We supply tools and small machines to workshops that build battery packs for e-bikes and power tools.
They need a pedal-triggered pneumatic gantry spot welder that joins nickel strip to cylindrical cells. We expect to sell 300 a year.

1. Work: 18650 cells, 65 mm tall, standing at 18.5 mm pitch in packs of up to 18 by 6. The strip is 8 x 0.15 mm. Every cell must be reachable, from above only.
2. Current: pulses of up to 5,000 A DC. Full pulses come every 2 s, or half-current spots every 0.6 s.
3. Weld stroke: up to 50 mm. Each tip's force is set separately from 10 to 40 N and must not follow the air pressure.
4. No current may flow unless both tips press on the work. On a stop or a power cut, the tips must lift.
5. The gap under the raised tips can be set to 6 mm or less, to keep fingers out.
6. Supplies: 220 V single-phase, 4 kW at most, from a 20 A outlet. Air at 0.4 to 0.6 MPa comes by a 6 mm hose, and the air preparation unit must have our customers' usual G1/4 ports.
7. For a new pack, the head moves at least 80 mm in height without tools, and 80 mm to either side with a hand key at most.
8. The table is 650 to 820 mm high and bears 40 kg.
9. Room: 950 mm wide, 750 mm deep and 1,400 mm high, without cords and hoses on the floor. Mass with a pack: 70 kg at most.
10. Surroundings: a dry workshop with weld spatter and metal dust.
11. Cost to make: no more than 2,500 euros.
12. The maker is a general machine builder with machining, sheet metal, welding, plastics and electronics assembly. It has outside suppliers for castings, mouldings, coatings and catalogue parts.

The designer's answer:

**What the numbers ask for**

Two tips at 40 N each push the head up with 80 N. That is small, so the frame is sized by stiffness and set-up, not by strength. The current is the hard part. At about 14 V, 5,000 A is 70 kW, and the outlet gives 4 kW. The energy must be stored between welds, and every 0.1 milliohm in the weld loop costs 0.5 V.

**Feeding the pack by hand**

Two driven axes would add guides, motors and drives, and nothing in the brief needs them. The cost aim settles it: the operator slides the pack. A loose laminate sheet with two fences guides it from cell to cell, and the sheet itself moves from row to row. Apart from the weld stroke, the head moves only for set-up.

**Storing and chopping the current**

A 50 Hz welding transformer would draw the full 70 kW from the mains. With the same turns and flux it would also need about 15 times the core section of one at 1.2 kHz, which breaks the mass limit. So the mains charges two 6,800 uF capacitors to 310 V, and two IGBT half bridges chop that at 1.2 kHz.

The transformer has 2 x 11 primary turns and one secondary turn each side of a centre tap. Its limb is 40 x 60 mm, about 92 % of it steel, so the flux is 310 / (4 x 1,200 x 22 x 0.0022) = 1.33 T. I estimate loop, weld and primary together at 1.45 milliohms and the semiconductors at 1.5 V. A 5 ms pulse then takes 5,000 x (7.25 + 1.5) x 0.005 = 219 J. The capacitors fall to about 250 V, which leaves 11.4 V at the secondary. With leakage, 5,000 A needs an estimated 10.4 V, so 1 V is in hand.

**Where the transformer stands**

Under the table it would be out of the way, but the leads would have to pass round the table's rear edge. Every 100 mm added to both costs 0.2 x 0.0175 / 50 = 0.07 milliohm, or 0.35 V, and only 1 V is in hand. So the transformer and rectifier sit in a vented box on a low shelf behind the beam. Two 50 mm2 leads drop through the shelf to the head. Thinner cables for the primary and the signals run down to the controller, which hangs in a cradle under the right half of the table.

**Springs set the force, air only moves the head**

Air could press the tips directly. The cylinder has a 25 mm bore and a 10 mm through rod, which gives 412 mm2. For 10 N a tip it would need 0.05 MPa, where seal friction spoils the setting. Instead each tip has its own spring of 1.3 N/mm. The cylinder gives 165 N at 0.4 MPa, well above the springs' 80 N. With the head set at the right height, it drives a stop nut on its tail rod against the cylinder's end, so air pressure drops out of the tip force.

A threaded sleeve compresses each spring by 0.5 to 26.5 mm. With 3 mm of plunger travel and the tip's own 2.4 N, that gives about 7 to 40 N. Frame give hardly matters: 0.1 mm changes a tip's force by 0.13 N.

The nut's 42 mm skirt reaches over the plain part of the rod, so the stroke can be set from 9 to 50 mm. Each plunger's flag blocks an optical switch's beam at rest, and clears it after 2 mm. The two switches are in series, so both tips must press before current flows.

**The moving carriage**

The tips are 32 mm ahead of the piston rod, so the guide takes 80 x 0.032 = 2.6 N·m. One 12 mm ball rail with a long slider carries it; catalogues allow about 36 N·m. The carriage is one aluminium milling, because the plunger bushes and sleeve threads must be in line and can be cut in one set-up. A shoulder screw with 0.2 mm of float joins it to the rod, so rod and rail don't fight each other.

The plungers are hardened and ground steel in bronze bushes. Laminate cups insulate the brass electrode holders from them. The heavy leads end on a laminate plate under the carriage, and limp copper shunts go on to the holders, so the leads don't pull on the tips.

**Gantry and set-up moves**

The posts, beam and column are 40 mm slotted aluminium extrusion. A welded steel portal would be cheaper to buy as stock, but it would need separate guides for both set-up moves.

- **Height:** a saddle rides on the column between brass gibs. Turned with 1 N·m, each M8 star knob presses with about 625 N. Two knobs and two faces at a friction of 0.2 hold 500 N, against the 80 N push. With the knobs slack, ball plungers keep the 31 N head from dropping. Two would press with 110 N and drag with 44 N, but a trace of oil can halve that to 22 N. So four press with 220 N, and the drag is 88 N dry or 44 N oiled. Raising the head by hand takes up to 119 N.
- **Sideways:** the column hangs from nuts in the beam's lower slot. Its top end butts on the beam, which takes the weld push directly. Travel stops limit it to 100 mm each way. The leads' free loop is 315 mm long, and the farthest corner needs 300 mm.

**Stand and table**

The stand is 30 x 30 x 1.5 mm steel tube, sawn and welded. The table is 18 mm plywood with a laminate face, which insulates the work. The front low rail is set back for the feet.

**Processes at 300 a year**

Four identical coil formers a machine make 1,200 a year, and their thin walls need good insulation. They are the only parts with a mould. The lead guide, tube clips, limb sleeve and nut guard are sintered in PA12. Cases are laser-cut and bent, bus bars are cut from copper plate, flat insulation from laminate and the head's screen from polycarbonate. Guide, cylinder, valve, semiconductors, cores and connectors are bought.

**Cables, air and earth**

The air set sits on the left post, and two 6 mm tubes run along the beam to the throttles. The connectors on the cases differ in size or number of poles, so none fits the wrong socket. Cases, stand and gantry are earthed through joints of bare metal.

**Assembly and service**

The stand is welded and coated, then table, posts, shelf and beam go on. Head, transformer box and controller are built on the bench. Two thumb screws free the clear screen, which goes on last. Behind it, needles come out with one set screw, and the head cover with four button-head screws. The stop nut is set with its guard off and the hand valve shut, which vents the machine.

**Check against the brief**

1. Reach: met, with a condition. In the four front rows the pack meets a post or its foot bracket up to 14 mm before its end cell is under a centred head. The head must be set 14 mm aside and the pack turned round for the other end.
2. Current: 5,000 A for 5 ms is an estimate to be tested. With the mains 10 % low the capacitors start at 279 V, and 5,000 A lasts only about 4 ms; if the buyer needs 5 ms there, a third capacitor must be added. Every 2 s it is 250 A rms, or 5 A/mm2 in the leads and 7 in the 35 mm2 shunts. Half current every 0.6 s is 228 A rms. Recharging, heating and the 0.5 s spot cycle are to be tested.
3. Stroke: met, 50 mm. Force: about 7 to 40 N by calculation, with no reserve at the top; to be measured. If a spring falls short, each further millimetre of plunger travel adds 1.3 N.
4. Interlock: met in normal running; its behaviour on a fault is to be tested. A processor fault must not let current flow, so without the tip switches' 24 V an AND gate on the control board blocks both gate signals. Each flag clears its beam when its tip presses, so dust in a switch stops the current. Lift: met while air is on, as the valve's spring then feeds the lower port and at least 165 N lifts the carriage. There is no brake, so the carriage sinks when the air is vented. That stays open, because a power cut can stop the compressor too: a return spring that lifts the carriage without air must be added. A rod lock alone could hold the tips down.
5. Finger gap: met at the limit, 9 - 3 = 6 mm, or 5 mm with 4 mm of plunger travel. It depends on the setting. The gap under the stop nut is up to 50 mm and closes with up to 412 x 0.6 = 247 N, so a guard 52 mm high stands round it. Two screws free the guard for setting the nut.
6. Supplies: met: 220 V, 6 mm hose, G1/4 ports. A full pulse every 2 s draws a mean 0.0136 x 60 x 310 / 2 = 126 W and the 24 V supply gives up to 36 W, against 4 kW.
7. Set-up: met, 101 mm in height by hand and 100 mm each way with a key.
8. Table: 739 mm high, met. For 40 kg, a 300 mm wide strip over the 390 mm span sees 2.4 MPa, where plywood may bear 5 MPa even across its face grain. A top rail sees 400 x 540 / 4 / 1,548 = 35 MPa of its 235: met. Knee room is only 260 mm wide, beside the controller.
9. Size: met, about 850 x 640 x 1,255 mm with the machine's own cables and the head at its highest. Mass: about 60 kg with a pack, an estimate; the 70 kg limit isn't shown to be kept until the parts are summed and weighed.
10. Spatter and dust: to be tested. The guide is covered, but the head is open below and the cases have vents. Metal dust can short the 310 V parts, so 3 mm filter mats cover the vents. They are polyester, because glue doesn't hold on polypropylene. The fans blow outwards through their open grilles, so the air comes in through the mats. The cooling must be tested with them. Against spatter towards the operator's face, a clear screen hangs from the head, 18 mm in front of the tips. At a 6 mm gap its edge is 8 mm above the weld, so it stops what flies forwards at more than 24 degrees. At the full stroke the gap is 47 mm and that angle is 70 degrees, so spatter can reach the face and the operator must wear safety glasses.
11. Cost: not costed. Quotes and shop hours must be set against the 2,500 euros before release. Hand feeding, stock profiles and a single moulded part serve it.

design.py (build123d, millimetres) builds the pieces and their assembly, and ends with product, the parts list, where each made piece names the folder of its shop programs. Its other words: bodies: what moves as one, the first standing still; joins: how the copies of a body hold; joints: a tree, each at 0 in the pose drawn; stops: copies that meet at the end of a range; springs: their two ends; cables: drawn only; order: each copy with the way it comes from, and how far; show: about six seconds of the product at work; beside: lies by the product; carries: the load of its use; yearly: how many are made in a year; spec: the ratings, loads, sizes and flows of such a product; drives: what moves each axis; tools: tool points with their payload. Part 1 of 5:

FILE: design.py
"""Pedal-triggered pneumatic gantry spot welder for battery packs, with a 5000 A DC inverter."""

from contextlib import contextmanager
from dataclasses import dataclass
from functools import cache
from math import cos, dist, radians, sin, sqrt, tan

from build123d import *


UP, DOWN, RIGHT, LEFT, BACK, FRONT = (0, 0, 1), (0, 0, -1), (1, 0, 0), (-1, 0, 0), (0, 1, 0), (0, -1, 0)
SIDES = (-1, 1)
STANDING = (Align.CENTER, Align.CENTER, Align.MIN)
G18, G14 = 9.7, 13.2  # pipe threads G1/8 and G1/4, ISO 228
PITCH = {3: 0.5, 4: 0.7, 5: 0.8, 6: 1, 8: 1.25, 10: 1.25, 12: 1, 16: 1, 20: 1.5, 28: 1.5, G18: 0.907, G14: 1.337}
CLEAR = {3: 3.4, 4: 4.5, 5: 5.5, 6: 6.6, 8: 9}  # ISO 273, medium
SMALL_WASHER_T, WASHER_T, WIDE_WASHER_T, NUT_M6_H = 1, 1.6, 2, 5.2  # ISO 7089, ISO 7093 and ISO 4032
TOOTHED_T, CONICAL_T = {4: 0.5, 8: 0.8}, {6: 1.5, 8: 2}  # DIN 6797 and DIN 6796, pressed flat
CLINCH_HOLE = {3: 4.2, 4: 5.4, 6: 8.7}  # self-clinching nuts


@dataclass(frozen=True)
class Holes:
    """Like holes: their mouths, the way they go in, diameter and depth. Kind: drilled, tapped, reamed or flat (bottomed)."""

    spots: list
    way: tuple
    d: float
    depth: float
    kind: str = "drilled"
    blind: bool = False
    sink: float = 0

    @property
    def pilot(self):
        return round(self.d - PITCH[self.d], 2)

    @property
    def pilot_depth(self):
        return self.depth + 3 * PITCH[self.d]


def grid(xs, ys, zs):
    return [(x, y, z) for x in xs for y in ys for z in zs]


def pair(half, middle=0):
    return (middle - half, middle + half)


# ---------------------------------------------------------------- stand
TUBE, TUBE_R = 30, 3
TUBE_WALL, VENT_D = 1.5, 3
STAND_W, STAND_D, STAND_TOP, STAND_FRONT = 600, 450, 720, -200
LEG_BOTTOM, FOOT_PLATE_T = 30, 4
WELD_NUT_H, WELD_NUT_HOLE = 6.5, 10.5  # DIN 929 M8
LOW_RAIL_Z, FOOT_RAIL_Y = 50, -120
HANGER_X, CRADLE_Z = 5, 330
TRAY_T, TRAY_INSET = 1.5, 6
LEG_X = (STAND_W - TUBE) / 2
STAND_Y = STAND_FRONT + STAND_D / 2
LEG_YS = pair((STAND_D - TUBE) / 2, STAND_Y)
TOP_RAIL_Z = STAND_TOP - TUBE / 2
CRADLE_X = (HANGER_X + LEG_X) / 2
LEG_L = STAND_TOP - LEG_BOTTOM
LONG_RAIL_L, SIDE_RAIL_L = STAND_W - 2 * TUBE, STAND_D - 2 * TUBE
HANGER_L, CRADLE_RAIL_L = TOP_RAIL_Z - CRADLE_Z, LEG_X - HANGER_X - TUBE
TABLE_SCREW_XS, KEY_HOLE = (-220, -60, 240), 12
RAIL_HOLES = [Holes([(0, 0, -TUBE / 2)], UP, VENT_D, TUBE_WALL)]
TOP_RAIL_HOLES = [Holes(grid(TABLE_SCREW_XS, [0], [TUBE / 2]), DOWN, CLEAR[6], TUBE_WALL), Holes(grid(TABLE_SCREW_XS, [0], [-TUBE / 2]), UP, KEY_HOLE, TUBE_WALL)]

# ---------------------------------------------------------------- gantry: extrusion 40 x 40, slot 8
PROFILE, PROFILE_R, SLOT_W = 40, 3, 8.2
SLOT_LIP, SLOT_ROOM, SLOT_WALL, SLOT_FLOOR, SLOT_DEPTH, SLOT_R = 4.3, 20.5, 8.2, 10.6, 13, 0.5
CORE_D, VOID, VOID_AT, VOID_R = 6.8, 6, 15, 1.5
HALF = PROFILE / 2
POST_X, POST_Y, POST_L = 330, -50, 400
REAR_Y, REAR_POST_L = 210, 200
BEAM_L, COLUMN_L, CAP_T = 800, 268, 3
REAR_BEAM_L, TIE_L = 2 * POST_X + PROFILE, REAR_Y - POST_Y - PROFILE
BRACKET, BRACKET_W, BRACKET_T, BRACKET_RIB, BRACKET_HOLE = 40, 35, 6, 3, 22
SLOT_NUT_L, SLOT_NUT_TOP, SLOT_NUT_BOTTOM = 20, -1, -10.3
TAB_W, TAB_L, TAB_H, TAB_ATS = 7.9, 5, 2, (7.5, 36.5)  # the brackets' tabs in the slots
GANTRY_EARTH_Z = 25  # above the table, behind the right rear post
TRAVERSE = 100  # each way
CLIP_XS, CLIP_W, CLIP_T = (-265, -68, 265), 8, 1.6
CLIP_ROOM, CLIP_HOOK, CLIP_GRIP = 14, 2, 0.1
STOP_PLATE_T, STOP_PLATE_LIP = 6, 6
COLUMN_HOLES = [Holes([(0, 0, 0)], UP, 8, 20, "tapped", True)]

# ---------------------------------------------------------------- table and shelf
TABLE_W, TABLE_D, TABLE_R, BOARD_T, FACING_T = 800, 600, 5, 18, 1
TABLE_Z = STAND_TOP + BOARD_T + FACING_T
BEAM_UNDER, TIE_UNDER = TABLE_Z + POST_L, TABLE_Z + REAR_POST_L
BEAM_Z, SHELF_Z = BEAM_UNDER + HALF, TIE_UNDER + PROFILE
SHELF_D = 230
SHELF_Y = REAR_Y + HALF - SHELF_D / 2
LOOP_W, LOOP_D, LOOP_R, LOOP_WALL, LOOP_PLAY, LOOP_Y = 40, 32, 7, 3, 0.4, 170  # guide of the leads through the shelf
INSERT_D, INSERT_L, INSERT_PILOT = 10, 12, 8
ANCHORS = [(s * x, y) for s in SIDES for post in (POST_Y, REAR_Y) for x, y in ((POST_X, post - HALF - BRACKET_HOLE), (POST_X + HALF + BRACKET_HOLE, post))]
TABLE_HOLES = [
    Holes([(x, y, 0) for x, y in ANCHORS], UP, CLEAR[8], BOARD_T),
    Holes(grid(TABLE_SCREW_XS, LEG_YS, [0]), UP, INSERT_PILOT, INSERT_L + 1, "flat", True),
]
FACING_HOLES = [Holes([(x, y, FACING_T) for x, y in ANCHORS], DOWN, CLEAR[8], FACING_T)]

# ---------------------------------------------------------------- head: y from the saddle's face, z from its lower end
HEAD_W, HEAD_H, HEAD_D, HEAD_Z = 69, 132, 80, TABLE_Z + 160
HEAD_SHEET, COVER_LAP, LID_T = 1.5, 10, 5
COVER_SEAM_Y = -40
SADDLE_D, SADDLE_WALL, SADDLE_PLAY, SEAT, SEAT_PLAY = 44, 9.5, 0.5, 1, 0.1
SADDLE_W, SADDLE_H = HEAD_W - 2 * HEAD_SHEET, HEAD_H - LID_T
COLUMN_Y = SADDLE_WALL + SADDLE_PLAY + HALF
HEAD_Y = POST_Y - COLUMN_Y
GIB_T, GIB_W, GIB_L, TONGUE_W, TONGUE_H, GIB_SCREW = 3, 20, 120, 7.9, 3, 25
DOG_D, DOG_L, DOG_HOLE = 5.5, 4, 6  # dog point M8
DRAG_SPANS, DRAG_L, KEEPER_L, KEEPER_HOLE = (26, 104), 16, 14, 4.2  # ball plungers and keeper pin of the loose gib
CHANNEL = (-HALF - GIB_T, HALF + GIB_T + SADDLE_PLAY)
STAR_SPAN, STAR_D, STAR_H, STAR_STUD = 80, 40, 24, 25
STAR_ZS = pair(STAR_SPAN / 2, SADDLE_H / 2)
HEIGHT_RANGE = (BEAM_UNDER - COLUMN_L - HEAD_Z, BEAM_UNDER - BRACKET - HEAD_Z - SADDLE_H)
RAIL_W, RAIL_H, RAIL_L, RAIL_PITCH, RAIL_WEB = 12, 8, 100, 25, 3.5  # miniature guide size 12
RAIL_ZS = [RAIL_PITCH * (k + 0.5) for k in range(RAIL_L // RAIL_PITCH)]
SLIDER_W, SLIDER_H, SLIDER_L, SLIDER_HOLES, SLIDER_Z = 27, 13, 45.4, 20, 73
STROKE, CYLINDER, CYLINDER_L, TAIL_L = 50, 40, 71, 100  # the tail rod is long enough to keep its nut at full stroke
TAIL_PLAIN = STROKE + 1  # what runs through the rod seal has no thread
CYLINDER_Y, CYLINDER_HOLES, CYLINDER_PILOT, ROD_D = -30, 28, 17, 10
THROTTLE_ZS = (36, 63)
THROTTLE_DROOP = 25  # turns the upper tube down in front of the beam
PORT_ZS = (CYLINDER_L - THROTTLE_ZS[1], THROTTLE_ZS[1])  # the lower one lies inside the cover
AIR_TUBE_D, AIR_TUBE_BORE, RISER_OUT, RISER_FOOT, RISER_L = 6, 4, 5.5, 4, 19  # the tube from it up to its throttle
PLATE_W, PLATE_D, PLATE_T, PLATE_SCREW_XS = 64, 52, 10, (-18, 0, 18)
CYLINDER_Z = RAIL_L + PLATE_T
NUT_D, NUT_L, NUT_GAP = 20, 52, 17.5
NUT_THREAD, NUT_BORE = 10, 11
NUT_SKIRT = NUT_L - NUT_THREAD
NUT_SCREW_Z, SHORT_STROKE = NUT_SKIRT + 5, TAIL_PLAIN - NUT_SKIRT
NUT_GUARD_D, NUT_GUARD_BORE, NUT_GUARD_H, NUT_GUARD_FOOT = 26, 22, STROKE + 2, 4
CARRIAGE_W, CARRIAGE_D, CARRIAGE_H, CARRIAGE_Z = 56, 62, 94, 4
CARRIAGE_WALL, LOWER_T, UPPER_T = 7, 14, 12
FLOAT, FLOAT_HOLE, ACCESS_D = 0.2, 9, 14  # the rod's floating joint
CARRIAGE_Y = SEAT - SLIDER_H
ROD_Z = CARRIAGE_Z + CARRIAGE_H + WASHER_T
ROD_L = CYLINDER_Z + CYLINDER_L + TAIL_L - ROD_Z
PLUNGER_X, PLUNGER_Y, PLUNGE = 10, -62, 10
GUIDE_D, GUIDE_PLAY, PLUNGER_L, FLAT_AT, FLAT_L = 8, 0.04, 126, 3.5, 10
BUSH_D, BUSH_L, BUSH_FLANGE_D, BUSH_FLANGE_T, PRESS = 13, 20, 16, 2, 0.04
BLOCK_W, BLOCK_H, BLOCK_FRONT, BLOCK_BACK = 16, 14, 10, 23
PIN_D, PIN_HOLE, PIN_L, PIN_Y, FORK_W, FORK_END = 4, 3.98, 36, 19, 4.1, 18
BLOCK_Z = CARRIAGE_Z + LOWER_T + BUSH_FLANGE_T
FLAG_T, FLAG_Y, FLAG_ZS, FLAG_REACH, FLAG_BLADE, FLAG_H = 1, 10, (3.5, 10.5), 36, 6, 25
EYE_X, EYE_Z, EYE_TAB, EYE_SCREW_Z, EYE_SCREW_X = PLUNGER_X + (BLOCK_W + FLAG_T) / 2, 40, 3, 10.5, 3.5
SPRING_D, SPRING_WIRE, SPRING_COILS, SPRING_FREE, SPRING_L = 11.2, 1.1, 11, 53.5, 43  # 1.3 N/mm
SPRING_SEAT_D, SPRING_SEAT = 12, 3
SLEEVE_D, SLEEVE_L, SLEEVE_BORE, SLEEVE_BORE_L, SPIGOT_D, SPIGOT_L = 12, 40, 8.1, 42, 10, 12  # M12 x 1
SLEEVE_Z = BLOCK_Z + BLOCK_H - SPRING_SEAT + SPRING_L
FORCE_TURNS = (-10, 16)  # 5.7 N to 40 N at the firing point, with the tip's own 2.4 N
KNOB_D, KNOB_L, KNOB_KNURL = 18, 50, 24
LID_NOTCH, LID_SCREW_X, COVER_SCREW_ZS = 42, 27, (20, 85)
SCREEN_W, SCREEN_H, SCREEN_T, SCREEN_LAP, SCREEN_SCREW_X = 120, 92, 4, 16, 20  # hangs to 2 mm above the raised tips
HOLDER_Z, HOLDER_T, HOLDER_GAP, SOCKET_L = -25, 16, 1.5, 14
EAR, WING, WING_TOP, WING_BOTTOM, NOSE, NOSE_ROOT = 14, 35, -12, -22, 6, 10
SLIT, STRAP_H, STRAP_CUT, LUG_AT, SENSE_AT = 2.5, 9, 1, 23, 31
CUP_SCREW, NEEDLE_SCREW_IN = (10, -STRAP_H / 2), 4.5
CUP_D, CUP_FLOOR = 12, 2
CUP_KEY_L, CUP_KEY_W, CUP_KEY_H, CUP_KEY_PLAY = 11, 5, 3, 0.06  # the tongue that clocks the holder
CROSS_PIN_D, CROSS_PIN_L, CROSS_PIN_Z = 2, 10, 21
LEAF_T, LEAF_H, LEAF_Z = 0.8, 30, -16  # between the holders
CUP_Z = HOLDER_Z - SOCKET_L
CUP_L = BLOCK_Z - BUSH_FLANGE_T - BUSH_L - PLUNGE - CUP_Z
FLAT_Z = BLOCK_Z + BLOCK_H / 2 - CUP_Z - CUP_FLOOR
NEEDLE_D, NEEDLE_L, NEEDLE_OUT, NEEDLE_LEAN, TIP_D, TIP_L, TIP_GAP, TIP_Z = 3, 30, 20, 10, 1.6, 2, 3, -53
NEEDLE_WAY = Vector(sin(radians(NEEDLE_LEAN)), 0, cos(radians(NEEDLE_LEAN)))
TIP = Vector((TIP_GAP + TIP_D) / 2 - PLUNGER_X, 0, TIP_Z)
NEEDLE_MOUTH = TIP + NEEDLE_WAY * NEEDLE_OUT
NEEDLE_SCREW = NEEDLE_MOUTH + NEEDLE_WAY * NEEDLE_SCREW_IN
LUG_W, LUG_T, LUG_L, LUG_D = 21, 3, 42, 13  # tube lug for 50 mm2
FERRULE_W, FERRULE_T, FERRULE_REACH, SHUNT_L, SHUNT_ROPES, SHUNT_BOW = 16, 4, 10, 80, 4, 30  # limp link from a holder to its lead
STUD_X, STUD_Y = PLUNGER_X + LUG_AT, PLUNGER_Y + SHUNT_L - CARRIAGE_Y
LEAD_PLATE_T, LEAD_ARM_W, LEAD_BRIDGE, LEAD_WIRE_X = 6, 22, 12, 20
LEAD_POST_W = 28
LEAD_POST_D, LEAD_POST_L, LEAD_POST_SCREW = 15, 45, 9
TAG_W, TAG_T, TAG_L, TAG_D = 6, 0.8, 14, 3  # ring tag of a sense wire
RING_W, RING_T, RING_L, RING_D, BOND_W, BOND_L = 9, 1, 18, 6, 14, 22  # ring terminals for 4 to 6 mm2

SADDLE_HOLES = {
    "rail": Holes(grid([0], [SEAT], RAIL_ZS), BACK, 3, SADDLE_WALL - SEAT, "tapped"),
    "plate": Holes(grid(PLATE_SCREW_XS, [SEAT], [RAIL_L + PLATE_T / 2]), BACK, CLEAR[4], SADDLE_WALL - SEAT),
    "plate heads": Holes(grid(PLATE_SCREW_XS, [SADDLE_WALL], [RAIL_L + PLATE_T / 2]), FRONT, 8, 4.2, "flat", True),
    "knobs": Holes(grid([SADDLE_W / 2], [COLUMN_Y], STAR_ZS), LEFT, 8, SADDLE_W / 2 - CHANNEL[1], "tapped"),
    "drag": Holes(grid([SADDLE_W / 2], [COLUMN_Y], [z for span in DRAG_SPANS for z in pair(span / 2, SADDLE_H / 2)]), LEFT, 8, SADDLE_W / 2 - CHANNEL[1], "tapped"),
    "keeper": Holes([(SADDLE_W / 2, COLUMN_Y, SADDLE_H / 2)], LEFT, PIN_HOLE, SADDLE_W / 2 - CHANNEL[1], "reamed"),
    "gib": Holes(grid([-SADDLE_W / 2], [COLUMN_Y], pair(GIB_SCREW, SADDLE_H / 2)), RIGHT, CLEAR[4], SADDLE_W / 2 + CHANNEL[0], sink=9),
    "cover left": Holes(grid([-SADDLE_W / 2], [COVER_LAP / 2], COVER_SCREW_ZS), RIGHT, 3, 7, "tapped", True),
    "cover right": Holes(grid([SADDLE_W / 2], [COVER_LAP / 2], COVER_SCREW_ZS), LEFT, 3, 7, "tapped", True),
    "lid": Holes(grid(pair(LID_SCREW_X), [COVER_LAP / 2], [SADDLE_H]), DOWN, 3, 8, "tapped", True),
}
LID_HOLES = [Holes(grid(pair(LID_SCREW_X), [COVER_LAP / 2], [LID_T]), DOWN, CLEAR[3], LID_T)]
CYLINDER_SPOTS = grid(pair(CYLINDER_HOLES / 2), pair(CYLINDER_HOLES / 2), [0])
NUT_GUARD_HOLES = [Holes([(x, y, NUT_GUARD_FOOT) for x, y, _ in CYLINDER_SPOTS[::3]], DOWN, CLEAR[5], NUT_GUARD_FOOT)]
COVER_NUT_HOLES = [Holes(grid(pair(SCREEN_SCREW_X), [-HEAD_D], [SCREEN_LAP / 2]), BACK, CLINCH_HOLE[3], HEAD_SHEET)]
SCREEN_HOLES = [Holes(grid(pair(SCREEN_SCREW_X), [(SCREEN_H - SCREEN_LAP) / 2], [SCREEN_T]), DOWN, CLEAR[3], SCREEN_T)]
PLATE_HOLES = {
    "pilot": Holes([(0, 0, 0)], UP, CYLINDER_PILOT, PLATE_T, "reamed"),
    "cylinder": Holes(CYLINDER_SPOTS, UP, CLEAR[5], PLATE_T),
    "cylinder heads": Holes(CYLINDER_SPOTS, UP, 9.5, 5.5, "flat", True),
    "saddle": Holes(grid(PLATE_SCREW_XS, [SEAT - CYLINDER_Y], [PLATE_T / 2]), FRONT, 4, 9, "tapped", True),
}
CARRIAGE_HOLES = {
    "slider": Holes(grid(pair(SLIDER_HOLES / 2), [0], pair(SLIDER_HOLES / 2, SLIDER_Z - CARRIAGE_Z)), FRONT, CLEAR[3], CARRIAGE_WALL),
    "switches": Holes(grid([x for s in SIDES for x in pair(EYE_SCREW_X, s * EYE_X)], [0], [EYE_Z + EYE_SCREW_Z]), FRONT, 3, CARRIAGE_WALL, "tapped"),
    "bushes": Holes(grid(pair(PLUNGER_X), [PLUNGER_Y - CARRIAGE_Y], [0]), UP, BUSH_D, LOWER_T, "reamed"),
    "sleeves": Holes(grid(pair(PLUNGER_X), [PLUNGER_Y - CARRIAGE_Y], [CARRIAGE_H - UPPER_T]), UP, SLEEVE_D, UPPER_T, "tapped"),
    "pins": Holes(grid(pair(PLUNGER_X), [PLUNGER_Y + PIN_Y - CARRIAGE_Y], [0]), UP, PIN_HOLE, LOWER_T, "reamed"),
    "access": Holes([(0, CYLINDER_Y - CARRIAGE_Y, 0)], UP, ACCESS_D, LOWER_T),
    "joint": Holes([(0, CYLINDER_Y - CARRIAGE_Y, CARRIAGE_H)], DOWN, FLOAT_HOLE, UPPER_T),
    "float": Holes([(0, CYLINDER_Y - CARRIAGE_Y, CARRIAGE_H)], DOWN, ACCESS_D, FLOAT, "flat", True),
    "drag": Holes(grid(pair(PLUNGER_X), [-CARRIAGE_D], [CARRIAGE_H - UPPER_T / 2]), BACK, 4, 8, "tapped", True),
    "post": Holes(grid(pair(LEAD_POST_SCREW), [-LEAD_POST_D / 2], [0]), UP, 5, 9, "tapped", True),
}
LEAD_POST_HOLES = [Holes(CARRIAGE_HOLES["post"].spots, UP, CLEAR[5], LEAD_POST_L)]
LEAD_PLATE_HOLES = [
    Holes(grid(pair(LEAD_POST_SCREW) + pair(LEAD_WIRE_X), [-LEAD_POST_D / 2], [LEAD_PLATE_T]), DOWN, CLEAR[5], LEAD_PLATE_T),
    Holes(grid(pair(STUD_X), [STUD_Y], [LEAD_PLATE_T]), DOWN, CLEAR[6], LEAD_PLATE_T),
]
GIB_HOLES = [
    Holes(grid(pair(STAR_SPAN / 2), [0], [0]), UP, DOG_HOLE, GIB_T, "flat", True),
    Holes(grid(pair(GIB_SCREW), [0], [GIB_T + TONGUE_H]), DOWN, 4, GIB_T + TONGUE_H, "tapped"),
    Holes([(0, 0, GIB_T + TONGUE_H)], DOWN, KEEPER_HOLE, GIB_T + TONGUE_H),
]
BLOCK_HOLES = {
    "post": Holes([(0, 0, BLOCK_H)], DOWN, GUIDE_D, BLOCK_H, "reamed"),
    "spring": Holes([(0, 0, BLOCK_H)], DOWN, SPRING_SEAT_D, SPRING_SEAT, "flat", True),
    "lock": Holes([(0, -BLOCK_FRONT, BLOCK_H / 2)], BACK, 4, BLOCK_FRONT - 3, "tapped"),
    "flag": Holes(grid([BLOCK_W / 2], [FLAG_Y], FLAG_ZS), LEFT, 3, BLOCK_W, "tapped"),
}
PLUNGER_HOLES = [Holes([(0, -CUP_D / 2, CROSS_PIN_Z - CUP_FLOOR)], BACK, CROSS_PIN_D, CUP_D)]
CUP_HOLES = [Holes([(0, -CUP_D / 2, CROSS_PIN_Z)], BACK, CROSS_PIN_D, CUP_D)]
KNOB_HOLES = [Holes([(0, -KNOB_D / 2, SPIGOT_L / 2)], BACK, 4, KNOB_D / 2 - 4, "tapped")]
STOP_NUT_HOLES = [Holes([(NUT_D / 2, 0, NUT_SCREW_Z)], LEFT, 4, NUT_D / 2 - 4, "tapped")]
HOLDER_HOLES = {
    "cup": Holes([(0, 0, 0)], DOWN, CUP_D, SOCKET_L, "flat", True),
    "lug": Holes([(LUG_AT, 0, WING_TOP)], DOWN, 6, WING_TOP - WING_BOTTOM, "tapped"),
    "sense": Holes([(SENSE_AT, 0, WING_TOP)], DOWN, 3, WING_TOP - WING_BOTTOM, "tapped"),
    "strap": Holes([(CUP_SCREW[0], -HOLDER_T / 2, CUP_SCREW[1])], BACK, CLEAR[3], HOLDER_T / 2, "flat", True),
    "jaw": Holes([(CUP_SCREW[0], 0, CUP_SCREW[1])], BACK, 3, HOLDER_T / 2, "tapped"),
    "lock": Holes([(NEEDLE_SCREW.X, -HOLDER_T / 2, NEEDLE_SCREW.Z)], BACK, 4, HOLDER_T / 2 - 0.4, "tapped", True),
    "needle": Holes([tuple(NEEDLE_MOUTH)], tuple(NEEDLE_WAY), NEEDLE_D, NEEDLE_L - NEEDLE_OUT + 3, "reamed", True),
}

# ---------------------------------------------------------------- air set: x, y on its plate, from the left post's slot and the regulator's ports
AIR_Z, AIR_PLATE_T, AIR_SCREW_YS = TABLE_Z + 259, 5, (-6, 30)
REGULATOR_X, REGULATOR, REGULATOR_H, REGULATOR_SCREW = -49, 40, 38, 12
VALVE_X, VALVE_Y, VALVE_W, VALVE_L, VALVE_T, VALVE_PORTS = 17, 70, 35, 56, 22, 18
VALVE_SCREWS, COIL_Y = ((-5, -22), (5, 22)), -65
INLET_H = 17
AIR_PLATE_HOLES = [
    Holes(grid([0], AIR_SCREW_YS, [AIR_PLATE_T]), DOWN, CLEAR[5], AIR_PLATE_T, sink=11.2),
    Holes([(VALVE_X + x, VALVE_Y + y, AIR_PLATE_T) for x, y in VALVE_SCREWS], DOWN, 3, AIR_PLATE_T, "tapped"),
]


# ---------------------------------------------------------------- cases: x from the panel to the rear wall, z from the underside
@dataclass(frozen=True)
class Case:
    """Outer sizes, heights of the cover screws, and the columns and rows of the vents."""

    length: float
    width: float
    height: float
    levels: tuple
    vent_xs: tuple
    vent_rows: int

    @property
    def end(self):
        return self.length / 2

    @property
    def inner(self):
        return self.width / 2 - COVER_T

    def cover_holes(self, end):
        x = end * (self.end - CASE_SCREW_IN)
        return [Holes(grid([x], [s * self.inner], self.levels), (0, -s, 0), CLINCH_HOLE[3], SHEET) for s in SIDES]

    def panel_holes(self):
        toe = Holes(grid([TOE_SCREW_IN - self.end], pair(TOE_SCREW_Y), [SHEET]), UP, CLINCH_HOLE[3], SHEET)
        return [toe, *self.cover_holes(-1)]


SHEET, FLANGE, LIP, COVER_T, COVER_LIP, SEAM = 1.5, 26, 15, 1, 40, 0.5
CASE_SCREW_IN = 18
TOE, TOE_SCREW_IN, TOE_SCREW_Y = 18, 12, 40
VENT_L, VENT_W, VENT_PITCH, VENT_Z = 31, 4, 11, 32
MAT_T, MAT_L, MAT_EDGE = 3, 118, 4.5  # filter mats behind the vents; the edge is measured from the middle of the outer rows
FAN, FAN_T, FAN_HOLES, GRILLE_D, GRILLE_PITCH = 80, 25, 71.5, 74, 8  # 80 mm fan
STANDOFF_HOLE, STUD_D, SOCKET_PLAY = 4.2, 4, 0.4
POWER_D, SIGNAL_D, GLAND_D, PLUG_AT, PLUG_L = 28, 16, 20, 4, 28  # round connectors
POLES = {"Power": 3, "Signal": 8, "Head": 5, "Pedal": 3, "Valve": 2}  # no plug enters another's socket
SINK_W, SINK_H, SINK_BASE, SINK_LEG, FIN_T, FIN_PITCH, FINS, SINK_SCREW_IN = 110, 32, 8, 10, 2, 10, 8, 20
MODULE_HOLES = 80  # TO-244 and 45 mm power modules


def sink_feet(length):
    return Holes(grid(pair(length / 2 - SINK_SCREW_IN), pair((SINK_W - SINK_LEG) / 2), [0]), UP, 4, 10, "tapped", True)


# transformer box
BOX = Case(290, 170, 236, (26, 118, 210), (16, 57, 98), 18)
BOX_SIDE_ROWS = 15  # rows of vents below the cover's lip
BOX_X, BOX_Y, BOX_FOOT_D, BOX_FOOT_H = 209, 95, 30, 11
BOX_FEET = [(x, y) for x in (-110, 75) for y in pair(68)]
PAD_XS, PAD_W, PAD_T, PAD_SCREWS = (-122, 110), 160, 6, [(-60, -68), (-60, 68)]
CORE_X, CORE_T, CORE_R, LIMB, YOKE, WINDOW_W, WINDOW_H = 56, 60, 12, 40, 20, 32, 50
CORE_W, CORE_H = LIMB + 2 * (WINDOW_W + YOKE), WINDOW_H + 2 * YOKE
TIE_SPOTS, CLAMP_L, CLAMP_W, CLAMP_T = [(x, y) for x in pair(38) for y in pair(57)], 96, 134, 4
CORE_SEAT_W, CORE_SEAT_T, CORE_PLAY, CORE_RELIEF = 152, 20, 0.4, 8
SPACER_D, SPACER_WALL, CORE_PAD_T, CORE_PAD_GAP = 12, 2, 6, 5
COPPER, BAR_W, TURN_W, TURN_GAP, TURN_R = 4, 24, 26.5, 2.5, 20
TURN_L, TURN_B = CORE_T + 2 * (TURN_GAP + TURN_W), LIMB + 2 * (TURN_GAP + TURN_W)
CUSHION_W, CUSHION_T, CUSHION_GAP = 20, 2.5, 2
FORMER_H, FORMER_WALL, FORMER_PLAY, FORMER_DRAFT = (WINDOW_H - CUSHION_GAP - 3 * COPPER) / 2, 1.5, 0.6, 0.75
RECTIFIER_X, RECTIFIER_L, DIODE_Y, DIODE_H, DIODE_BASE, DIODE_STUDS = -70, 96, 40, 18, 3, 40
TAP_XS, BOLT_EDGE, SENSOR_X = (-32, -14), 10, -110
BAR_DROP_X, TERMINAL_X, TERMINAL_Z, PLUS_Y, BOX_LUG_TURNS = -128, -163, 16, -35, (135, 118)
PAD_TOP = SHEET + PAD_T
PLUS_Z = PAD_TOP + SINK_H
TURN_Z = PLUS_Z + COPPER + DIODE_H
CORE_Z = TURN_Z - FORMER_H - YOKE
CORE_POCKET = PAD_TOP + CORE_SEAT_T - CORE_Z
CORE_POCKET_SIZE = (CORE_T + CORE_PLAY, round(CORE_W - 2 * CORE_R + 2 * sqrt(CORE_R**2 - (CORE_R - CORE_POCKET) ** 2) + CORE_PLAY, 1))
SPACER_L = CORE_Z + CORE_H + CORE_PAD_GAP - SHEET
DIODE_XS = pair(DIODE_STUDS / 2, RECTIFIER_X)
GUARD_L, GUARD_H, GUARD_T, GUARD_SCREW, GUARD_WINDOW, BAR_PLAY = 92, 22, 3, 40, (67, 12), 1
THERMOSTAT_SCREW, RECTIFIER_THERMOSTAT_X, SNUBBER_Y, SNUBBER_FOOT = 12, -95, 17, 15
SINK_FAN, SINK_FAN_T, SINK_FAN_HOLES, SINK_FAN_Y = 30, 10, 24, 22  # 30 mm fans
BOX_FAN_Z, BOX_POWER, BOX_SIGNAL, BOX_EARTH, BOX_HEAD_SOCKET = 180, (0, 45), (45, 45), (-50, 75), (45, 22)
SHELF_HOLES = [
    Holes(grid(pair(POST_X), (-75, 35), [BOARD_T]), DOWN, CLEAR[8], BOARD_T, sink=18),
    Holes([(BOX_X + x, BOX_Y + y - SHELF_Y, BOARD_T) for x, y in BOX_FEET], DOWN, CLEAR[6], BOARD_T),
]
BOX_CHASSIS_HOLES = [Holes([(x, y, SHEET) for x, y in PAD_SCREWS], DOWN, CLINCH_HOLE[3], SHEET), *BOX.cover_holes(1)]
BOX_PANEL_HOLES = [Holes(grid([-BOX.end], pair(GUARD_SCREW, PLUS_Y / 2), [TERMINAL_Z + COPPER / 2]), RIGHT, CLINCH_HOLE[3], SHEET), *BOX.panel_holes()]
RECTIFIER_SINK_HOLES = [
    sink_feet(RECTIFIER_L),
    Holes(grid(pair(MODULE_HOLES / 2), pair(DIODE_Y), [SINK_H]), DOWN, 6, SINK_BASE, "tapped"),
    Holes(grid([RECTIFIER_THERMOSTAT_X - RECTIFIER_X], pair(THERMOSTAT_SCREW), [SINK_H]) + grid([SNUBBER_FOOT], pair(SNUBBER_Y), [SINK_H]), DOWN, 3, SINK_BASE, "tapped"),
    Holes(grid([RECTIFIER_L / 2], [y for s in SIDES for y in pair(SINK_FAN_HOLES / 2, s * SINK_FAN_Y)], [SINK_H - SINK_BASE / 2]), LEFT, 3, 8, "tapped", True),
]
TURN_HOLES = [Holes([(RECTIFIER_X - CORE_X, DIODE_Y, COPPER)], DOWN, 3, COPPER, "tapped")]
PLUS_PLATE_HOLES = [Holes([(RECTIFIER_X + x, y, COPPER) for x, y, _ in RECTIFIER_SINK_HOLES[2].spots], DOWN, CLEAR[3], COPPER)]
PAD_HOLES = {
    "sink": Holes([(RECTIFIER_X + x, y, 0) for x, y, _ in RECTIFIER_SINK_HOLES[0].spots], UP, CLEAR[4], PAD_T, sink=12),
    "floor": Holes([(x, y, 0) for x, y in PAD_SCREWS], UP, CLEAR[3], PAD_T),
    "ties": Holes([(CORE_X + x, y, 0) for x, y in TIE_SPOTS], UP, SPACER_D + 0.2, PAD_T),
    "feet": Holes([(x, y, 0) for x, y in BOX_FEET], UP, 13, PAD_T),
}
CORE_SEAT_HOLES = [
    Holes([(x, y, CORE_SEAT_T) for x, y in TIE_SPOTS], DOWN, PAD_HOLES["ties"].d, CORE_SEAT_T),
    Holes(grid(pair(CORE_POCKET_SIZE[0] / 2), pair(CORE_POCKET_SIZE[1] / 2), [CORE_SEAT_T]), DOWN, CORE_RELIEF, CORE_POCKET, "flat", True),
]
GUARD_HOLES = [Holes(grid(pair(GUARD_SCREW), [0], [GUARD_T]), DOWN, CLEAR[3], GUARD_T)]

# controller; places on its face are measured to the right of its middle and up from the underside
CONTROLLER = Case(390, 180, 300, (25, 130, 235, 280), (-140, -99, -58), 9)
CONTROLLER_X, CONTROLLER_Y, CONTROLLER_FOOT_H = 133, -67, 8
CONTROLLER_FEET = grid((-105, 165), pair(70), [0])
BEZEL_T, BEZEL_R, BEZEL_EDGE, FACE_W, FACE_H, FASCIA_T = 8, 5, 1.5, 146, 262, 0.5
DISPLAY_Z, DISPLAY_W, DISPLAY_H = 222, 70, 39
KEY_Z, LAMP_Z, KEY_PITCH, KEY_W, KEY_H, LAMP_D = 150, 169, 21, 15, 12, 3
KEY_XS = [KEY_PITCH * (k - 1.5) for k in range(4)]
STOP_AT, STOP_CUTOUT = (61, 77), (12.9, 19.2)
DISPLAY_POSTS, DISPLAY_STANDOFF = [(x, y) for x in pair(44) for y in pair(32)], 10
PCB_T, PCB_HOLE, PCB_EDGE, STANDOFF = 1.6, 3.2, 5, 8
KEY_BOARD, KEY_BOARD_Z, CONTROL_BOARD, CONTROL_BOARD_X = (110, 56), 152, (120, 100), -35
KEY_PLUG = (25, -19)
CONTROL_PLUGS = {"gate A": (-38, 42), "gate B": (-21, 42), "fan": (-5, 42), "pedal": (9, 42), "valve": (23, 42), "supply": (38, 42),
                 "stop": (-40, -42), "box": (0, -42), "contactor": (36, -42), "display": (-53, 20), "keys": (-53, -14), "sink": (-24, -42), "primary": (53, -9)}
INVERTER_X, INVERTER_L, IGBT_XS, IGBT_H, IGBT_BASE, IGBT_PITCH = 65, 170, (7, 55), 30, 6, 23
BRIDGE_X, BRIDGE_H, RESISTOR_TAB = 105, 11, 7
BLEEDER_Y, BLEEDER_SIZE, BLEEDER_SCREW = -40, (16, 30, 15), 20
LIMITER_X, LIMITER_SIZE, LIMITER_SCREW = 138, (24, 42, 42), 30  # cage of two 35 mm thermistor discs
CAPACITOR_XS, CAPACITOR_D, CAPACITOR_H, CAPACITOR_PITCH = (-140, -70), 63.5, 147, 28.6
CAPACITOR_SCREW = 38.1  # feet of the ring clamp
CAPACITOR_HOLES = Holes(grid(CAPACITOR_XS, pair(CAPACITOR_SCREW, IGBT_PITCH / 2), [SHEET]), DOWN, CLINCH_HOLE[4], SHEET)
BUS_T, BUS_W, BUS_DROP_X = 2, 18, -25
BUS_Z, BUS_RISE = SHEET + SINK_H + IGBT_H, CAPACITOR_H - SINK_H - IGBT_H
BUS_YS = pair((IGBT_PITCH + CAPACITOR_PITCH) / 4, IGBT_PITCH / 2)
FUSE_D, FUSE_L, FUSE_HOLES, FUSE_TAG_T, FUSE_LAP = 22, 42, 63.5, 1.5, 8
FUSE_ZS = pair(FUSE_HOLES / 2, (BUS_RISE + BUS_T) / 2)
INVERTER_THERMOSTAT_AT, SINK_EARTH, FLOOR_EARTH = (102, 40), (138, 42), (100, 74)
DECK_EARTH, WALL_EARTH = (95, 60), (35, 228)
TRANSDUCER_AT, TRANSDUCER_SCREW, TRANSDUCER_EYE = (40, -55), 13, 22  # current transformer of the primary
DECK_Z, DECK_FRONT, DECK_W, DECK_FLANGE, DECK_SCREW_Y = 160, -120, 140, 20, 50
PILLAR_D, PILLARS = 10, [(-105, -52), (-105, 52)]
PILLAR_L = DECK_Z - SHEET
SUPPLY_X, SUPPLY_SCREW, FILTER_AT, CONTACTOR_AT, UNIT_SCREW = 73, 27.5, (150, 35), (150, -35), 29
CONTROLLER_FAN_Z, CONTROLLER_POWER, CONTROLLER_SIGNALS = 50, (-55, 120), {"Signal": (-15, 120), "Valve": (20, 120), "Pedal": (55, 120)}
BREAKER_AT, BREAKER_WINDOW, BREAKER_SCREW, GLAND_AT, CONTROLLER_EARTH = (35, 265), (38, 32), 26, (-50, 265), (-65, 232)
BONDING_STUD = (65, 60)
BEZEL_HOLES = [Holes(grid(pair(80), (-110, 0, 110), [0]), UP, 1.7, 6, "flat", True)]
INVERTER_SINK_HOLES = [
    sink_feet(INVERTER_L),
    Holes(grid([x - INVERTER_X for x in IGBT_XS], pair(MODULE_HOLES / 2), [SINK_H]), DOWN, 6, SINK_BASE, "tapped"),
    Holes([(BRIDGE_X - INVERTER_X, 0, SINK_H)], DOWN, 5, SINK_BASE, "tapped"),
    Holes(grid([LIMITER_X - INVERTER_X], pair(LIMITER_SCREW), [SINK_H]) + grid(pair(BLEEDER_SCREW, BRIDGE_X - INVERTER_X), [BLEEDER_Y], [SINK_H]), DOWN, 3, SINK_BASE, "tapped"),
    Holes(grid(pair(THERMOSTAT_SCREW, INVERTER_THERMOSTAT_AT[0] - INVERTER_X), INVERTER_THERMOSTAT_AT[1:], [SINK_H]), DOWN, 3, SINK_BASE, "tapped"),
    Holes([(SINK_EARTH[0] - INVERTER_X, SINK_EARTH[1], SINK_H)], DOWN, 4, SINK_BASE, "tapped"),
]
DECK_HOLES = [
    Holes(grid([CONTROLLER.end - SHEET], pair(DECK_SCREW_Y), [7 - DECK_FLANGE]), LEFT, CLINCH_HOLE[3], SHEET),
    Holes([(x + dx, y, SHEET) for x, y in (FILTER_AT, CONTACTOR_AT) for dx in pair(UNIT_SCREW)], DOWN, CLINCH_HOLE[3], SHEET),
    Holes(grid(pair(TRANSDUCER_SCREW, TRANSDUCER_AT[0]), TRANSDUCER_AT[1:], [0]), UP, CLINCH_HOLE[3], SHEET),
]
PILLAR_HOLES = [Holes([(0, 0, 0)], UP, 4, 11, "tapped", True), Holes([(0, 0, PILLAR_L)], DOWN, 4, 11, "tapped", True)]


def board_posts(size):
    return [(x, y) for x in pair(size[0] / 2 - PCB_EDGE) for y in pair(size[1] / 2 - PCB_EDGE)]


# ---------------------------------------------------------------- the work and the pedal
CELL_D, CELL_L, CELL_PITCH, CELLS = 18.2, 65, 18.5, 18  # 18650 cells
ROWS = 6
PACK_L, PACK_W = CELL_PITCH * CELLS - 2, CELL_PITCH * ROWS - 2
JIG_L, FENCE_W, FENCE_T, FENCE_PLAY = 600, 10, 4, 0.6
JIG_W = CELL_PITCH * (ROWS - 1) + CELL_D + FENCE_PLAY + 2 * FENCE_W
FRAME_H, FRAME_FLOOR, STRIP_W, STRIP_T = 14, 1.5, 8, 0.15
PACK_X, PACK_Y = CELL_PITCH / 2, HEAD_Y + PLUNGER_Y - CELL_PITCH * (ROWS - 1) / 2
PEDAL_AT, PEDAL_W, PEDAL_L, PEDAL_PIVOT, PEDAL_SWING = (184, -203), 66, 102, (0, 28, 16), 6


# ================================================================ features that many pieces share
def seat(spot, way=UP, x=None):
    """A place at spot whose z axis points along way."""
    return Plane(origin=spot, x_dir=x or (BACK if abs(Vector(way).X) > 0.9 else Vector(BACK).cross(Vector(way)) if abs(Vector(way).Y) < 0.9 else RIGHT), z_dir=way).location


def block(xs, ys, zs, mode=Mode.ADD):
    """A box between two values on each axis."""
    with Locations((xs[0], ys[0], zs[0])):
        Box(xs[1] - xs[0], ys[1] - ys[0], zs[1] - zs[0], align=Align.MIN, mode=mode)


def boss(spots, way, d, length, mode=Mode.ADD):
    """Round bosses, or bores, from spots along way."""
    with Locations(*[seat(spot, way) for spot in spots]):
        Cylinder(d / 2, length, align=STANDING, mode=mode)


def drill(table):
    """The holes of a table, with the tap drill's run-on under blind threads and with their countersinks."""
    for holes in table:
        boss(holes.spots, holes.way, holes.d, holes.depth, Mode.SUBTRACT)
        if holes.kind == "tapped" and holes.blind:
            boss(holes.spots, holes.way, holes.pilot, holes.pilot_depth, Mode.SUBTRACT)
        if holes.sink:
            with Locations(*[seat(spot, holes.way) for spot in holes.spots]):
                Cone(holes.sink / 2, 0, holes.sink / 2, align=STANDING, mode=Mode.SUBTRACT)


def outline(corners, plane=Plane.XY):
    """A sketch through corners (x, y) or (x, y, radius)."""
    points = [corner[:2] for corner in corners]
    clockwise = sum(a[0] * b[1] - a[1] * b[0] for a, b in zip(points, points[1:] + points[:1])) < 0
    with BuildSketch(plane) as sketch:
        Polygon(*(points[::-1] if clockwise else points), align=None)
        for radius in sorted({corner[2] for corner in corners if len(corner) == 3}):
            spots = [corner[:2] for corner in corners if corner[2:] == (radius,)]
            fillet([v for v in sketch.vertices() if any(dist((v.X, v.Y), spot) < 0.001 for spot in spots)], radius)
    return sketch.sketch


def rounded(width, height, radius, plane=Plane.XY, spots=((0, 0),)):
    """A sketch of rounded rectangles."""
    with BuildSketch(plane) as sketch:
        with Locations(*spots):
            RectangleRounded(width, height, radius)
    return sketch.sketch


def hexagon(flats, z=0):
    with BuildSketch(Plane.XY.offset(z)) as sketch:
        RegularPolygon(flats / 2, 6, major_radius=False)
    return sketch.sketch


def folded(path, thickness, plane):
    """The section of a sheet whose middle follows path round square bends, with one thickness as inside radius."""
    points = [Vector(point) for point in path]
    ways = [(b - a).normalized() for a, b in zip(points, points[1:])]
    flanks = {-1: [], 1: []}
    for point, before, after in zip(points, [Vector()] + ways, ways + [Vector()]):
        across, turn = Vector(UP).cross(before + after) * (thickness / 2), before.cross(after).Z
        for side, flank in flanks.items():
            corner = point + across * side
            flank.append((corner.X, corner.Y, thickness * (1 if turn * side > 0 else 2)) if turn else (corner.X, corner.Y))
    return outline(flanks[-1] + flanks[1][::-1], plane)


def turned(corners):
    """A half section (radius, z) revolved about z."""
    revolve(outline(corners, Plane.XZ), Axis.Z)


# ================================================================ stand
def square_tube(length, holes=()):
    with BuildPart() as tube:
        with BuildSketch(Plane.YZ):
            RectangleRounded(TUBE, TUBE, TUBE_R)
            RectangleRounded(TUBE - 2 * TUBE_WALL, TUBE - 2 * TUBE_WALL, TUBE_R - TUBE_WALL, mode=Mode.SUBTRACT)
        extrude(amount=length / 2, both=True)
        drill(holes)
    return tube.part


def make_leg():
    return square_tube(LEG_L)


def make_top_rail():
    return square_tube(LONG_RAIL_L, TOP_RAIL_HOLES)


def make_low_rail():
    return square_tube(LONG_RAIL_L, RAIL_HOLES)


def make_side_rail():
    return square_tube(SIDE_RAIL_L, RAIL_HOLES)


def make_hanger():
    return square_tube(HANGER_L)


def make_cradle_rail():
    return square_tube(CRADLE_RAIL_L, RAIL_HOLES)


def make_foot_plate():
    with BuildPart() as plate:
        extrude(rounded(TUBE, TUBE, TUBE_R), FOOT_PLATE_T)
        Hole(WELD_NUT_HOLE / 2)
    return plate.part


def make_cradle_tray():
    with BuildPart() as tray:
        with BuildSketch():
            RectangleRounded(CRADLE_RAIL_L - 2 * SEAM, STAND_D - 2 * TRAY_INSET, 2)
        extrude(amount=TRAY_T)
    return tray.part


def make_table():
    with BuildPart() as table:
        extrude(rounded(TABLE_W, TABLE_D, TABLE_R), BOARD_T)
        drill(TABLE_HOLES)
    return table.part


def make_table_facing():
    with BuildPart() as facing:
        extrude(rounded(TABLE_W, TABLE_D, TABLE_R), FACING_T)
        drill(FACING_HOLES)
    return facing.part


def make_cell_jig():
    """A loose insulating sheet: the pack takes it along from row to row, and slides between its fences from cell to cell."""
    with BuildPart() as jig:
        extrude(rounded(JIG_L, JIG_W, FENCE_T), FACING_T)
    return jig.part


def make_jig_fence():
    with BuildPart() as fence:
        extrude(rounded(JIG_L, FENCE_W, FENCE_T), FENCE_T)
    return fence.part


def make_shelf():
    with BuildPart() as shelf:
        extrude(rounded(REAR_BEAM_L, SHELF_D, TABLE_R), BOARD_T)
        extrude(rounded(LOOP_W + LOOP_PLAY, LOOP_D + LOOP_PLAY, LOOP_R, spots=[(0, LOOP_Y - SHELF_Y)]), BOARD_T, mode=Mode.SUBTRACT)
        drill(SHELF_HOLES)
    return shelf.part


# ================================================================ gantry
@cache
def profile_section():
    """Four T-slots round a screw core, and a void in each corner."""
    half_slot = [(SLOT_W / 2, HALF), (SLOT_W / 2, HALF - SLOT_LIP), (SLOT_ROOM / 2, HALF - SLOT_LIP), (SLOT_ROOM / 2, HALF - SLOT_WALL), (SLOT_FLOOR / 2, HALF - SLOT_DEPTH)]
    side = [(HALF, HALF, PROFILE_R), *[(x, y, SLOT_R) for x, y in half_slot], *[(-x, y, SLOT_R) for x, y in half_slot[::-1]]]
    corners = [(c * x - s * y, s * x + c * y, r) for c, s in ((1, 0), (0, 1), (-1, 0), (0, -1)) for x, y, r in side]
    with BuildSketch() as section:
        add(outline(corners))
        Circle(CORE_D / 2, mode=Mode.SUBTRACT)
        with GridLocations(2 * VOID_AT, 2 * VOID_AT, 2, 2):
            RectangleRounded(VOID, VOID, VOID_R, mode=Mode.SUBTRACT)
    return section.sketch


def extrusion(length, holes=()):
    with BuildPart() as bar:
        extrude(profile_section(), length)
        drill(holes)
    return bar.part


def make_front_post():
    return extrusion(POST_L)


def make_rear_post():
    return extrusion(REAR_POST_L)


def make_beam():
    return extrusion(BEAM_L)


def make_rear_beam():
    return extrusion(REAR_BEAM_L)


def make_side_tie():
    return extrusion(TIE_L)


def make_column():
    return extrusion(COLUMN_L, COLUMN_HOLES)


def make_lead_guide():
    """A flanged bush that takes the head's leads down through the shelf; they swing on its rounded mouth."""
    with BuildPart() as guide:
        extrude(rounded(LOOP_W, LOOP_D, LOOP_R), -BOARD_T)
        extrude(rounded(LOOP_W + 2 * LOOP_WALL, LOOP_D + 2 * LOOP_WALL, LOOP_R + LOOP_WALL), LOOP_WALL)
        extrude(rounded(LOOP_W - 2 * LOOP_WALL, LOOP_D - 2 * LOOP_WALL, LOOP_R - LOOP_WALL), 2 * BOARD_T, both=True, mode=Mode.SUBTRACT)
        ends = guide.faces().sort_by(Axis.Z)
        fillet(ends[0].inner_wires()[0].edges() + ends[-1].inner_wires()[0].edges(), LOOP_WALL - 1)
    return guide.part


def make_column_stop():
    """Its lip keeps the saddle from being pulled off the column."""
    with BuildPart() as plate:
        extrude(rounded(PROFILE, PROFILE + STOP_PLATE_LIP, PROFILE_R, spots=[(0, -STOP_PLATE_LIP / 2)]), STOP_PLATE_T)
        Hole(CLEAR[8] / 2)
    return plate.part


def make_tube_clip():
    """Hooks into the beam's front and rear slots, and carries the tubes and the valve's cable behind it."""
    skin, hook, loop = HALF + CLIP_T / 2, (SLOT_W - CLIP_T) / 2 + CLIP_GRIP, HALF + CLIP_ROOM
    path = [(CLIP_HOOK - skin, hook), (-skin, hook), (-skin, skin), (loop, skin), (loop, hook), (skin - CLIP_HOOK, hook)]
    with BuildPart() as clip:
        with BuildSketch(Plane.YZ):
            for a, b in zip(path, path[1:]):
                with Locations(((a[0] + b[0]) / 2, (a[1] + b[1]) / 2)):
                    RectangleRounded(abs(b[0] - a[0]) + CLIP_T, abs(b[1] - a[1]) + CLIP_T, 0.6)
        extrude(amount=CLIP_W / 2, both=True)
    return clip.part


def make_air_plate():
    """Carries valve and regulator on the left post"""
    left, right, low, top, neck = REGULATOR_X - REGULATOR / 2, VALVE_X + VALVE_W / 2, 16, VALVE_Y + VALVE_L / 2, -10
    with BuildPart() as plate:
        extrude(outline([(left, -low, 3), (right, -low, 3), (right, top, 3), (neck, top, 3), (neck, low, 3), (left, low, 3)]), AIR_PLATE_T)
        boss(grid(pair(REGULATOR_SCREW, REGULATOR_X), [0], [0]), UP, CLEAR[5], AIR_PLATE_T, Mode.SUBTRACT)
        drill(AIR_PLATE_HOLES)
    return plate.part


# ================================================================ head
def make_saddle():
    with BuildPart() as saddle:
        block(pair(SADDLE_W / 2), (0, SADDLE_D), (0, SADDLE_H))
        block(CHANNEL, (SADDLE_WALL, SADDLE_D), (0, SADDLE_H), Mode.SUBTRACT)
        block(pair((RAIL_W + SEAT_PLAY) / 2), (0, SEAT), (0, RAIL_L), Mode.SUBTRACT)  # seat of the rail
        block(pair(SADDLE_W / 2), (0, SEAT), (RAIL_L, CYLINDER_Z + SEAT_PLAY), Mode.SUBTRACT)  # seat of the cylinder plate
        drill(SADDLE_HOLES.values())
    return saddle.part


def make_gib():
    """Its tongue runs in the column's side slot. The left one is screwed fast; the right one floats on a keeper pin, and the star knobs press it.

    With the knobs slack, four ball plungers still press it with 220 N: both gibs drag with 88 N at a friction of 0.2, and with 44 N if oil halves that.
    """
    with BuildPart() as gib:
        Box(GIB_L, GIB_W, GIB_T, align=STANDING)
        Box(GIB_L, TONGUE_W, GIB_T + TONGUE_H, align=STANDING)
        drill(GIB_HOLES)
    return gib.part


def make_cylinder_plate():
    back = SEAT - CYLINDER_Y
    with BuildPart() as plate:
        block(pair(PLATE_W / 2), (back - PLATE_D, back), (0, PLATE_T))
        fillet(plate.edges().filter_by(Axis.Z).group_by(Axis.Y)[0], 5)
        drill(PLATE_HOLES.values())
    return plate.part


def make_carriage():
    """A back wall on the slider, with a lower plate for the bushes and an upper one for the sleeves and the rod."""
    with BuildPart() as carriage:
        block(pair(CARRIAGE_W / 2), (-CARRIAGE_D, 0), (0, CARRIAGE_H))
        block(pair(CARRIAGE_W / 2), (-CARRIAGE_D, -CARRIAGE_WALL), (LOWER_T, CARRIAGE_H - UPPER_T), Mode.SUBTRACT)
        drill(CARRIAGE_HOLES.values())
    return carriage.part


def make_lead_post():
    with BuildPart() as post:
        block(pair(LEAD_POST_W / 2), (-LEAD_POST_D, 0), (0, LEAD_POST_L))
        drill(LEAD_POST_HOLES)
    return post.part


def make_lead_plate():
    """Hangs under the carriage and bears the weld leads. Its arms pass either side of the column, so that the leads start beside it."""
    inner, outer = pair(LEAD_ARM_W / 2, STUD_X)
    end = STUD_Y + LEAD_ARM_W / 2
    half = [(outer, -LEAD_POST_D, 4), (outer, end, 4), (inner, end, 4), (inner, LEAD_BRIDGE, 4)]
    with BuildPart() as plate:
        extrude(outline(half + [(-x, y, r) for x, y, r in half[::-1]]), LEAD_PLATE_T)
        drill(LEAD_PLATE_HOLES)
    return plate.part

def make_guide_bush():
    bore, body, flange = GUIDE_D / 2, (BUSH_D + PRESS) / 2, BUSH_FLANGE_D / 2
    with BuildPart() as bush:
        turned([(bore, -BUSH_L), (body - 0.5, -BUSH_L), (body, 1 - BUSH_L), (body, 0), (flange, 0), (flange, BUSH_FLANGE_T), (bore, BUSH_FLANGE_T)])
    return bush.part


def make_plunger():
    with BuildPart() as plunger:
        Cylinder((GUIDE_D - GUIDE_PLAY) / 2, PLUNGER_L, align=STANDING)
        chamfer(plunger.edges().filter_by(GeomType.CIRCLE), 0.5)
        block(pair(GUIDE_D), (-GUIDE_D, -FLAT_AT), pair(FLAT_L / 2, FLAT_Z), Mode.SUBTRACT)  # flat for the stop block's screw
        drill(PLUNGER_HOLES)
    return plunger.part


def make_stop_block():
    """Seats the spring and levels the tip; its fork rides on a pin, so that the plunger can't turn."""
    with BuildPart() as stop:
        extrude(rounded(BLOCK_W, BLOCK_FRONT + BLOCK_BACK, 2, spots=[(0, (BLOCK_BACK - BLOCK_FRONT) / 2)]), BLOCK_H)
        with BuildSketch():
            SlotCenterPoint((0, BLOCK_BACK), (0, FORK_END), FORK_W)
        extrude(amount=BLOCK_H, mode=Mode.SUBTRACT)
        drill(BLOCK_HOLES.values())
    return stop.part


def make_flag():
    """Its hook blocks the switch's beam at rest, and clears it after 2 mm of the plunger's travel."""
    start, end, top = FLAG_Y - 5, FLAG_REACH - FLAG_BLADE, FLAG_H + FLAG_BLADE
    post = end - FLAG_BLADE
    with BuildPart() as flag:
        extrude(outline([(start, 0, 1), (end, 0, 1), (end, FLAG_H), (FLAG_REACH, FLAG_H), (FLAG_REACH, top), (post, top), (post, BLOCK_H, 1), (start, BLOCK_H, 1)]), FLAG_T)
        boss(grid([FLAG_Y], FLAG_ZS, [0]), UP, CLEAR[3], FLAG_T, Mode.SUBTRACT)
    return flag.part


def make_tip_spring():
    with BuildPart() as spring:
        Cylinder(SPRING_D / 2, SPRING_L, align=STANDING)
        Hole(SPRING_D / 2 - SPRING_WIRE)
    return spring.part


def make_force_sleeve():
    """Is screwed down onto the spring to raise the welding force; its reamed bore guides the plunger's top."""
    thread, spigot, top = SLEEVE_D / 2, (SPIGOT_D - GUIDE_PLAY) / 2, SLEEVE_L + SPIGOT_L
    with BuildPart() as sleeve:
        turned([(0, 0), (thread - 0.6, 0), (thread, 0.6), (thread, SLEEVE_L), (spigot, SLEEVE_L), (spigot, top - 0.5), (spigot - 0.5, top), (0, top)])
        boss([(0, 0, 0)], UP, SLEEVE_BORE, SLEEVE_BORE_L, Mode.SUBTRACT)
        boss([(0, 0, 0)], UP, SLEEVE_BORE - 0.2, SLEEVE_BORE_L + 0.5, Mode.SUBTRACT)
    return sleeve.part


def make_force_knob():
    with BuildPart() as knob:
        Cylinder(KNOB_D / 2, KNOB_L, align=STANDING)
        chamfer(knob.edges().filter_by(GeomType.CIRCLE), 1)
        boss([(0, 0, 0)], UP, SPIGOT_D, SPIGOT_L + 1, Mode.SUBTRACT)
        drill(KNOB_HOLES)
    return knob.part


def make_stop_nut():
    """On the cylinder's M10 x 1.25 tail rod; its skirt reaches down over the plain rod, lands on the cylinder and ends the stroke."""
    with BuildPart() as nut:
        Cylinder(NUT_D / 2, NUT_L, align=STANDING)
        chamfer(nut.edges().filter_by(GeomType.CIRCLE), 1)
        Hole(ROD_D / 2)
        boss([(0, 0, 0)], UP, NUT_BORE, NUT_SKIRT, Mode.SUBTRACT)
        drill(STOP_NUT_HOLES)
    return nut.part


def make_nut_guard():
    """Keeps fingers out of the gap under the stop nut; it comes off over the nut."""
    with BuildPart() as guard:
        extrude(rounded(CYLINDER, CYLINDER, 5), NUT_GUARD_FOOT)
        Cylinder(NUT_GUARD_D / 2, NUT_GUARD_H, align=STANDING)
        Hole(NUT_GUARD_BORE / 2)
        drill(NUT_GUARD_HOLES)
    return guard.part


def holder_outline():
    """An ear round the insulator, a wing for the leads, and a nose that is square to the needle."""
    inner = HOLDER_GAP / 2 - PLUNGER_X
    nose = [(x, NEEDLE_MOUTH.Z - (x - NEEDLE_MOUTH.X) * tan(radians(NEEDLE_LEAN)), 1) for x in (inner, NOSE)]
    return outline([*nose, (NOSE_ROOT, WING_BOTTOM, 3.5), (WING, WING_BOTTOM, 1), (WING, WING_TOP, 1), (EAR, WING_TOP), (EAR, 0, 1), (inner, 0, 1)], Plane.XZ)


def cup_key(play=0):
    with BuildSketch() as sketch:
        SlotOverall(CUP_KEY_L - play, CUP_KEY_W - play, rotation=90)
    return sketch.sketch


def make_right_holder():
    """A slit and a saw cut free the front half of the ear as a strap round the insulator. A set screw locks the needle, whose projection sets the tip gap."""
    with BuildPart() as holder:
        extrude(holder_outline(), HOLDER_T / 2, both=True)
        block((0, WING), pair(SLIT / 2), (-STRAP_H - STRAP_CUT, 0), Mode.SUBTRACT)
        block(pair(WING), (-HOLDER_T, 0), (-STRAP_H - STRAP_CUT, -STRAP_H), Mode.SUBTRACT)
        drill(HOLDER_HOLES.values())
        extrude(cup_key(), -SOCKET_L - CUP_KEY_H - SEAM, mode=Mode.SUBTRACT)
    return holder.part


def make_left_holder():
    with BuildPart() as holder:
        add(make_right_holder())
        mirror(about=Plane.YZ, mode=Mode.REPLACE)
    return holder.part
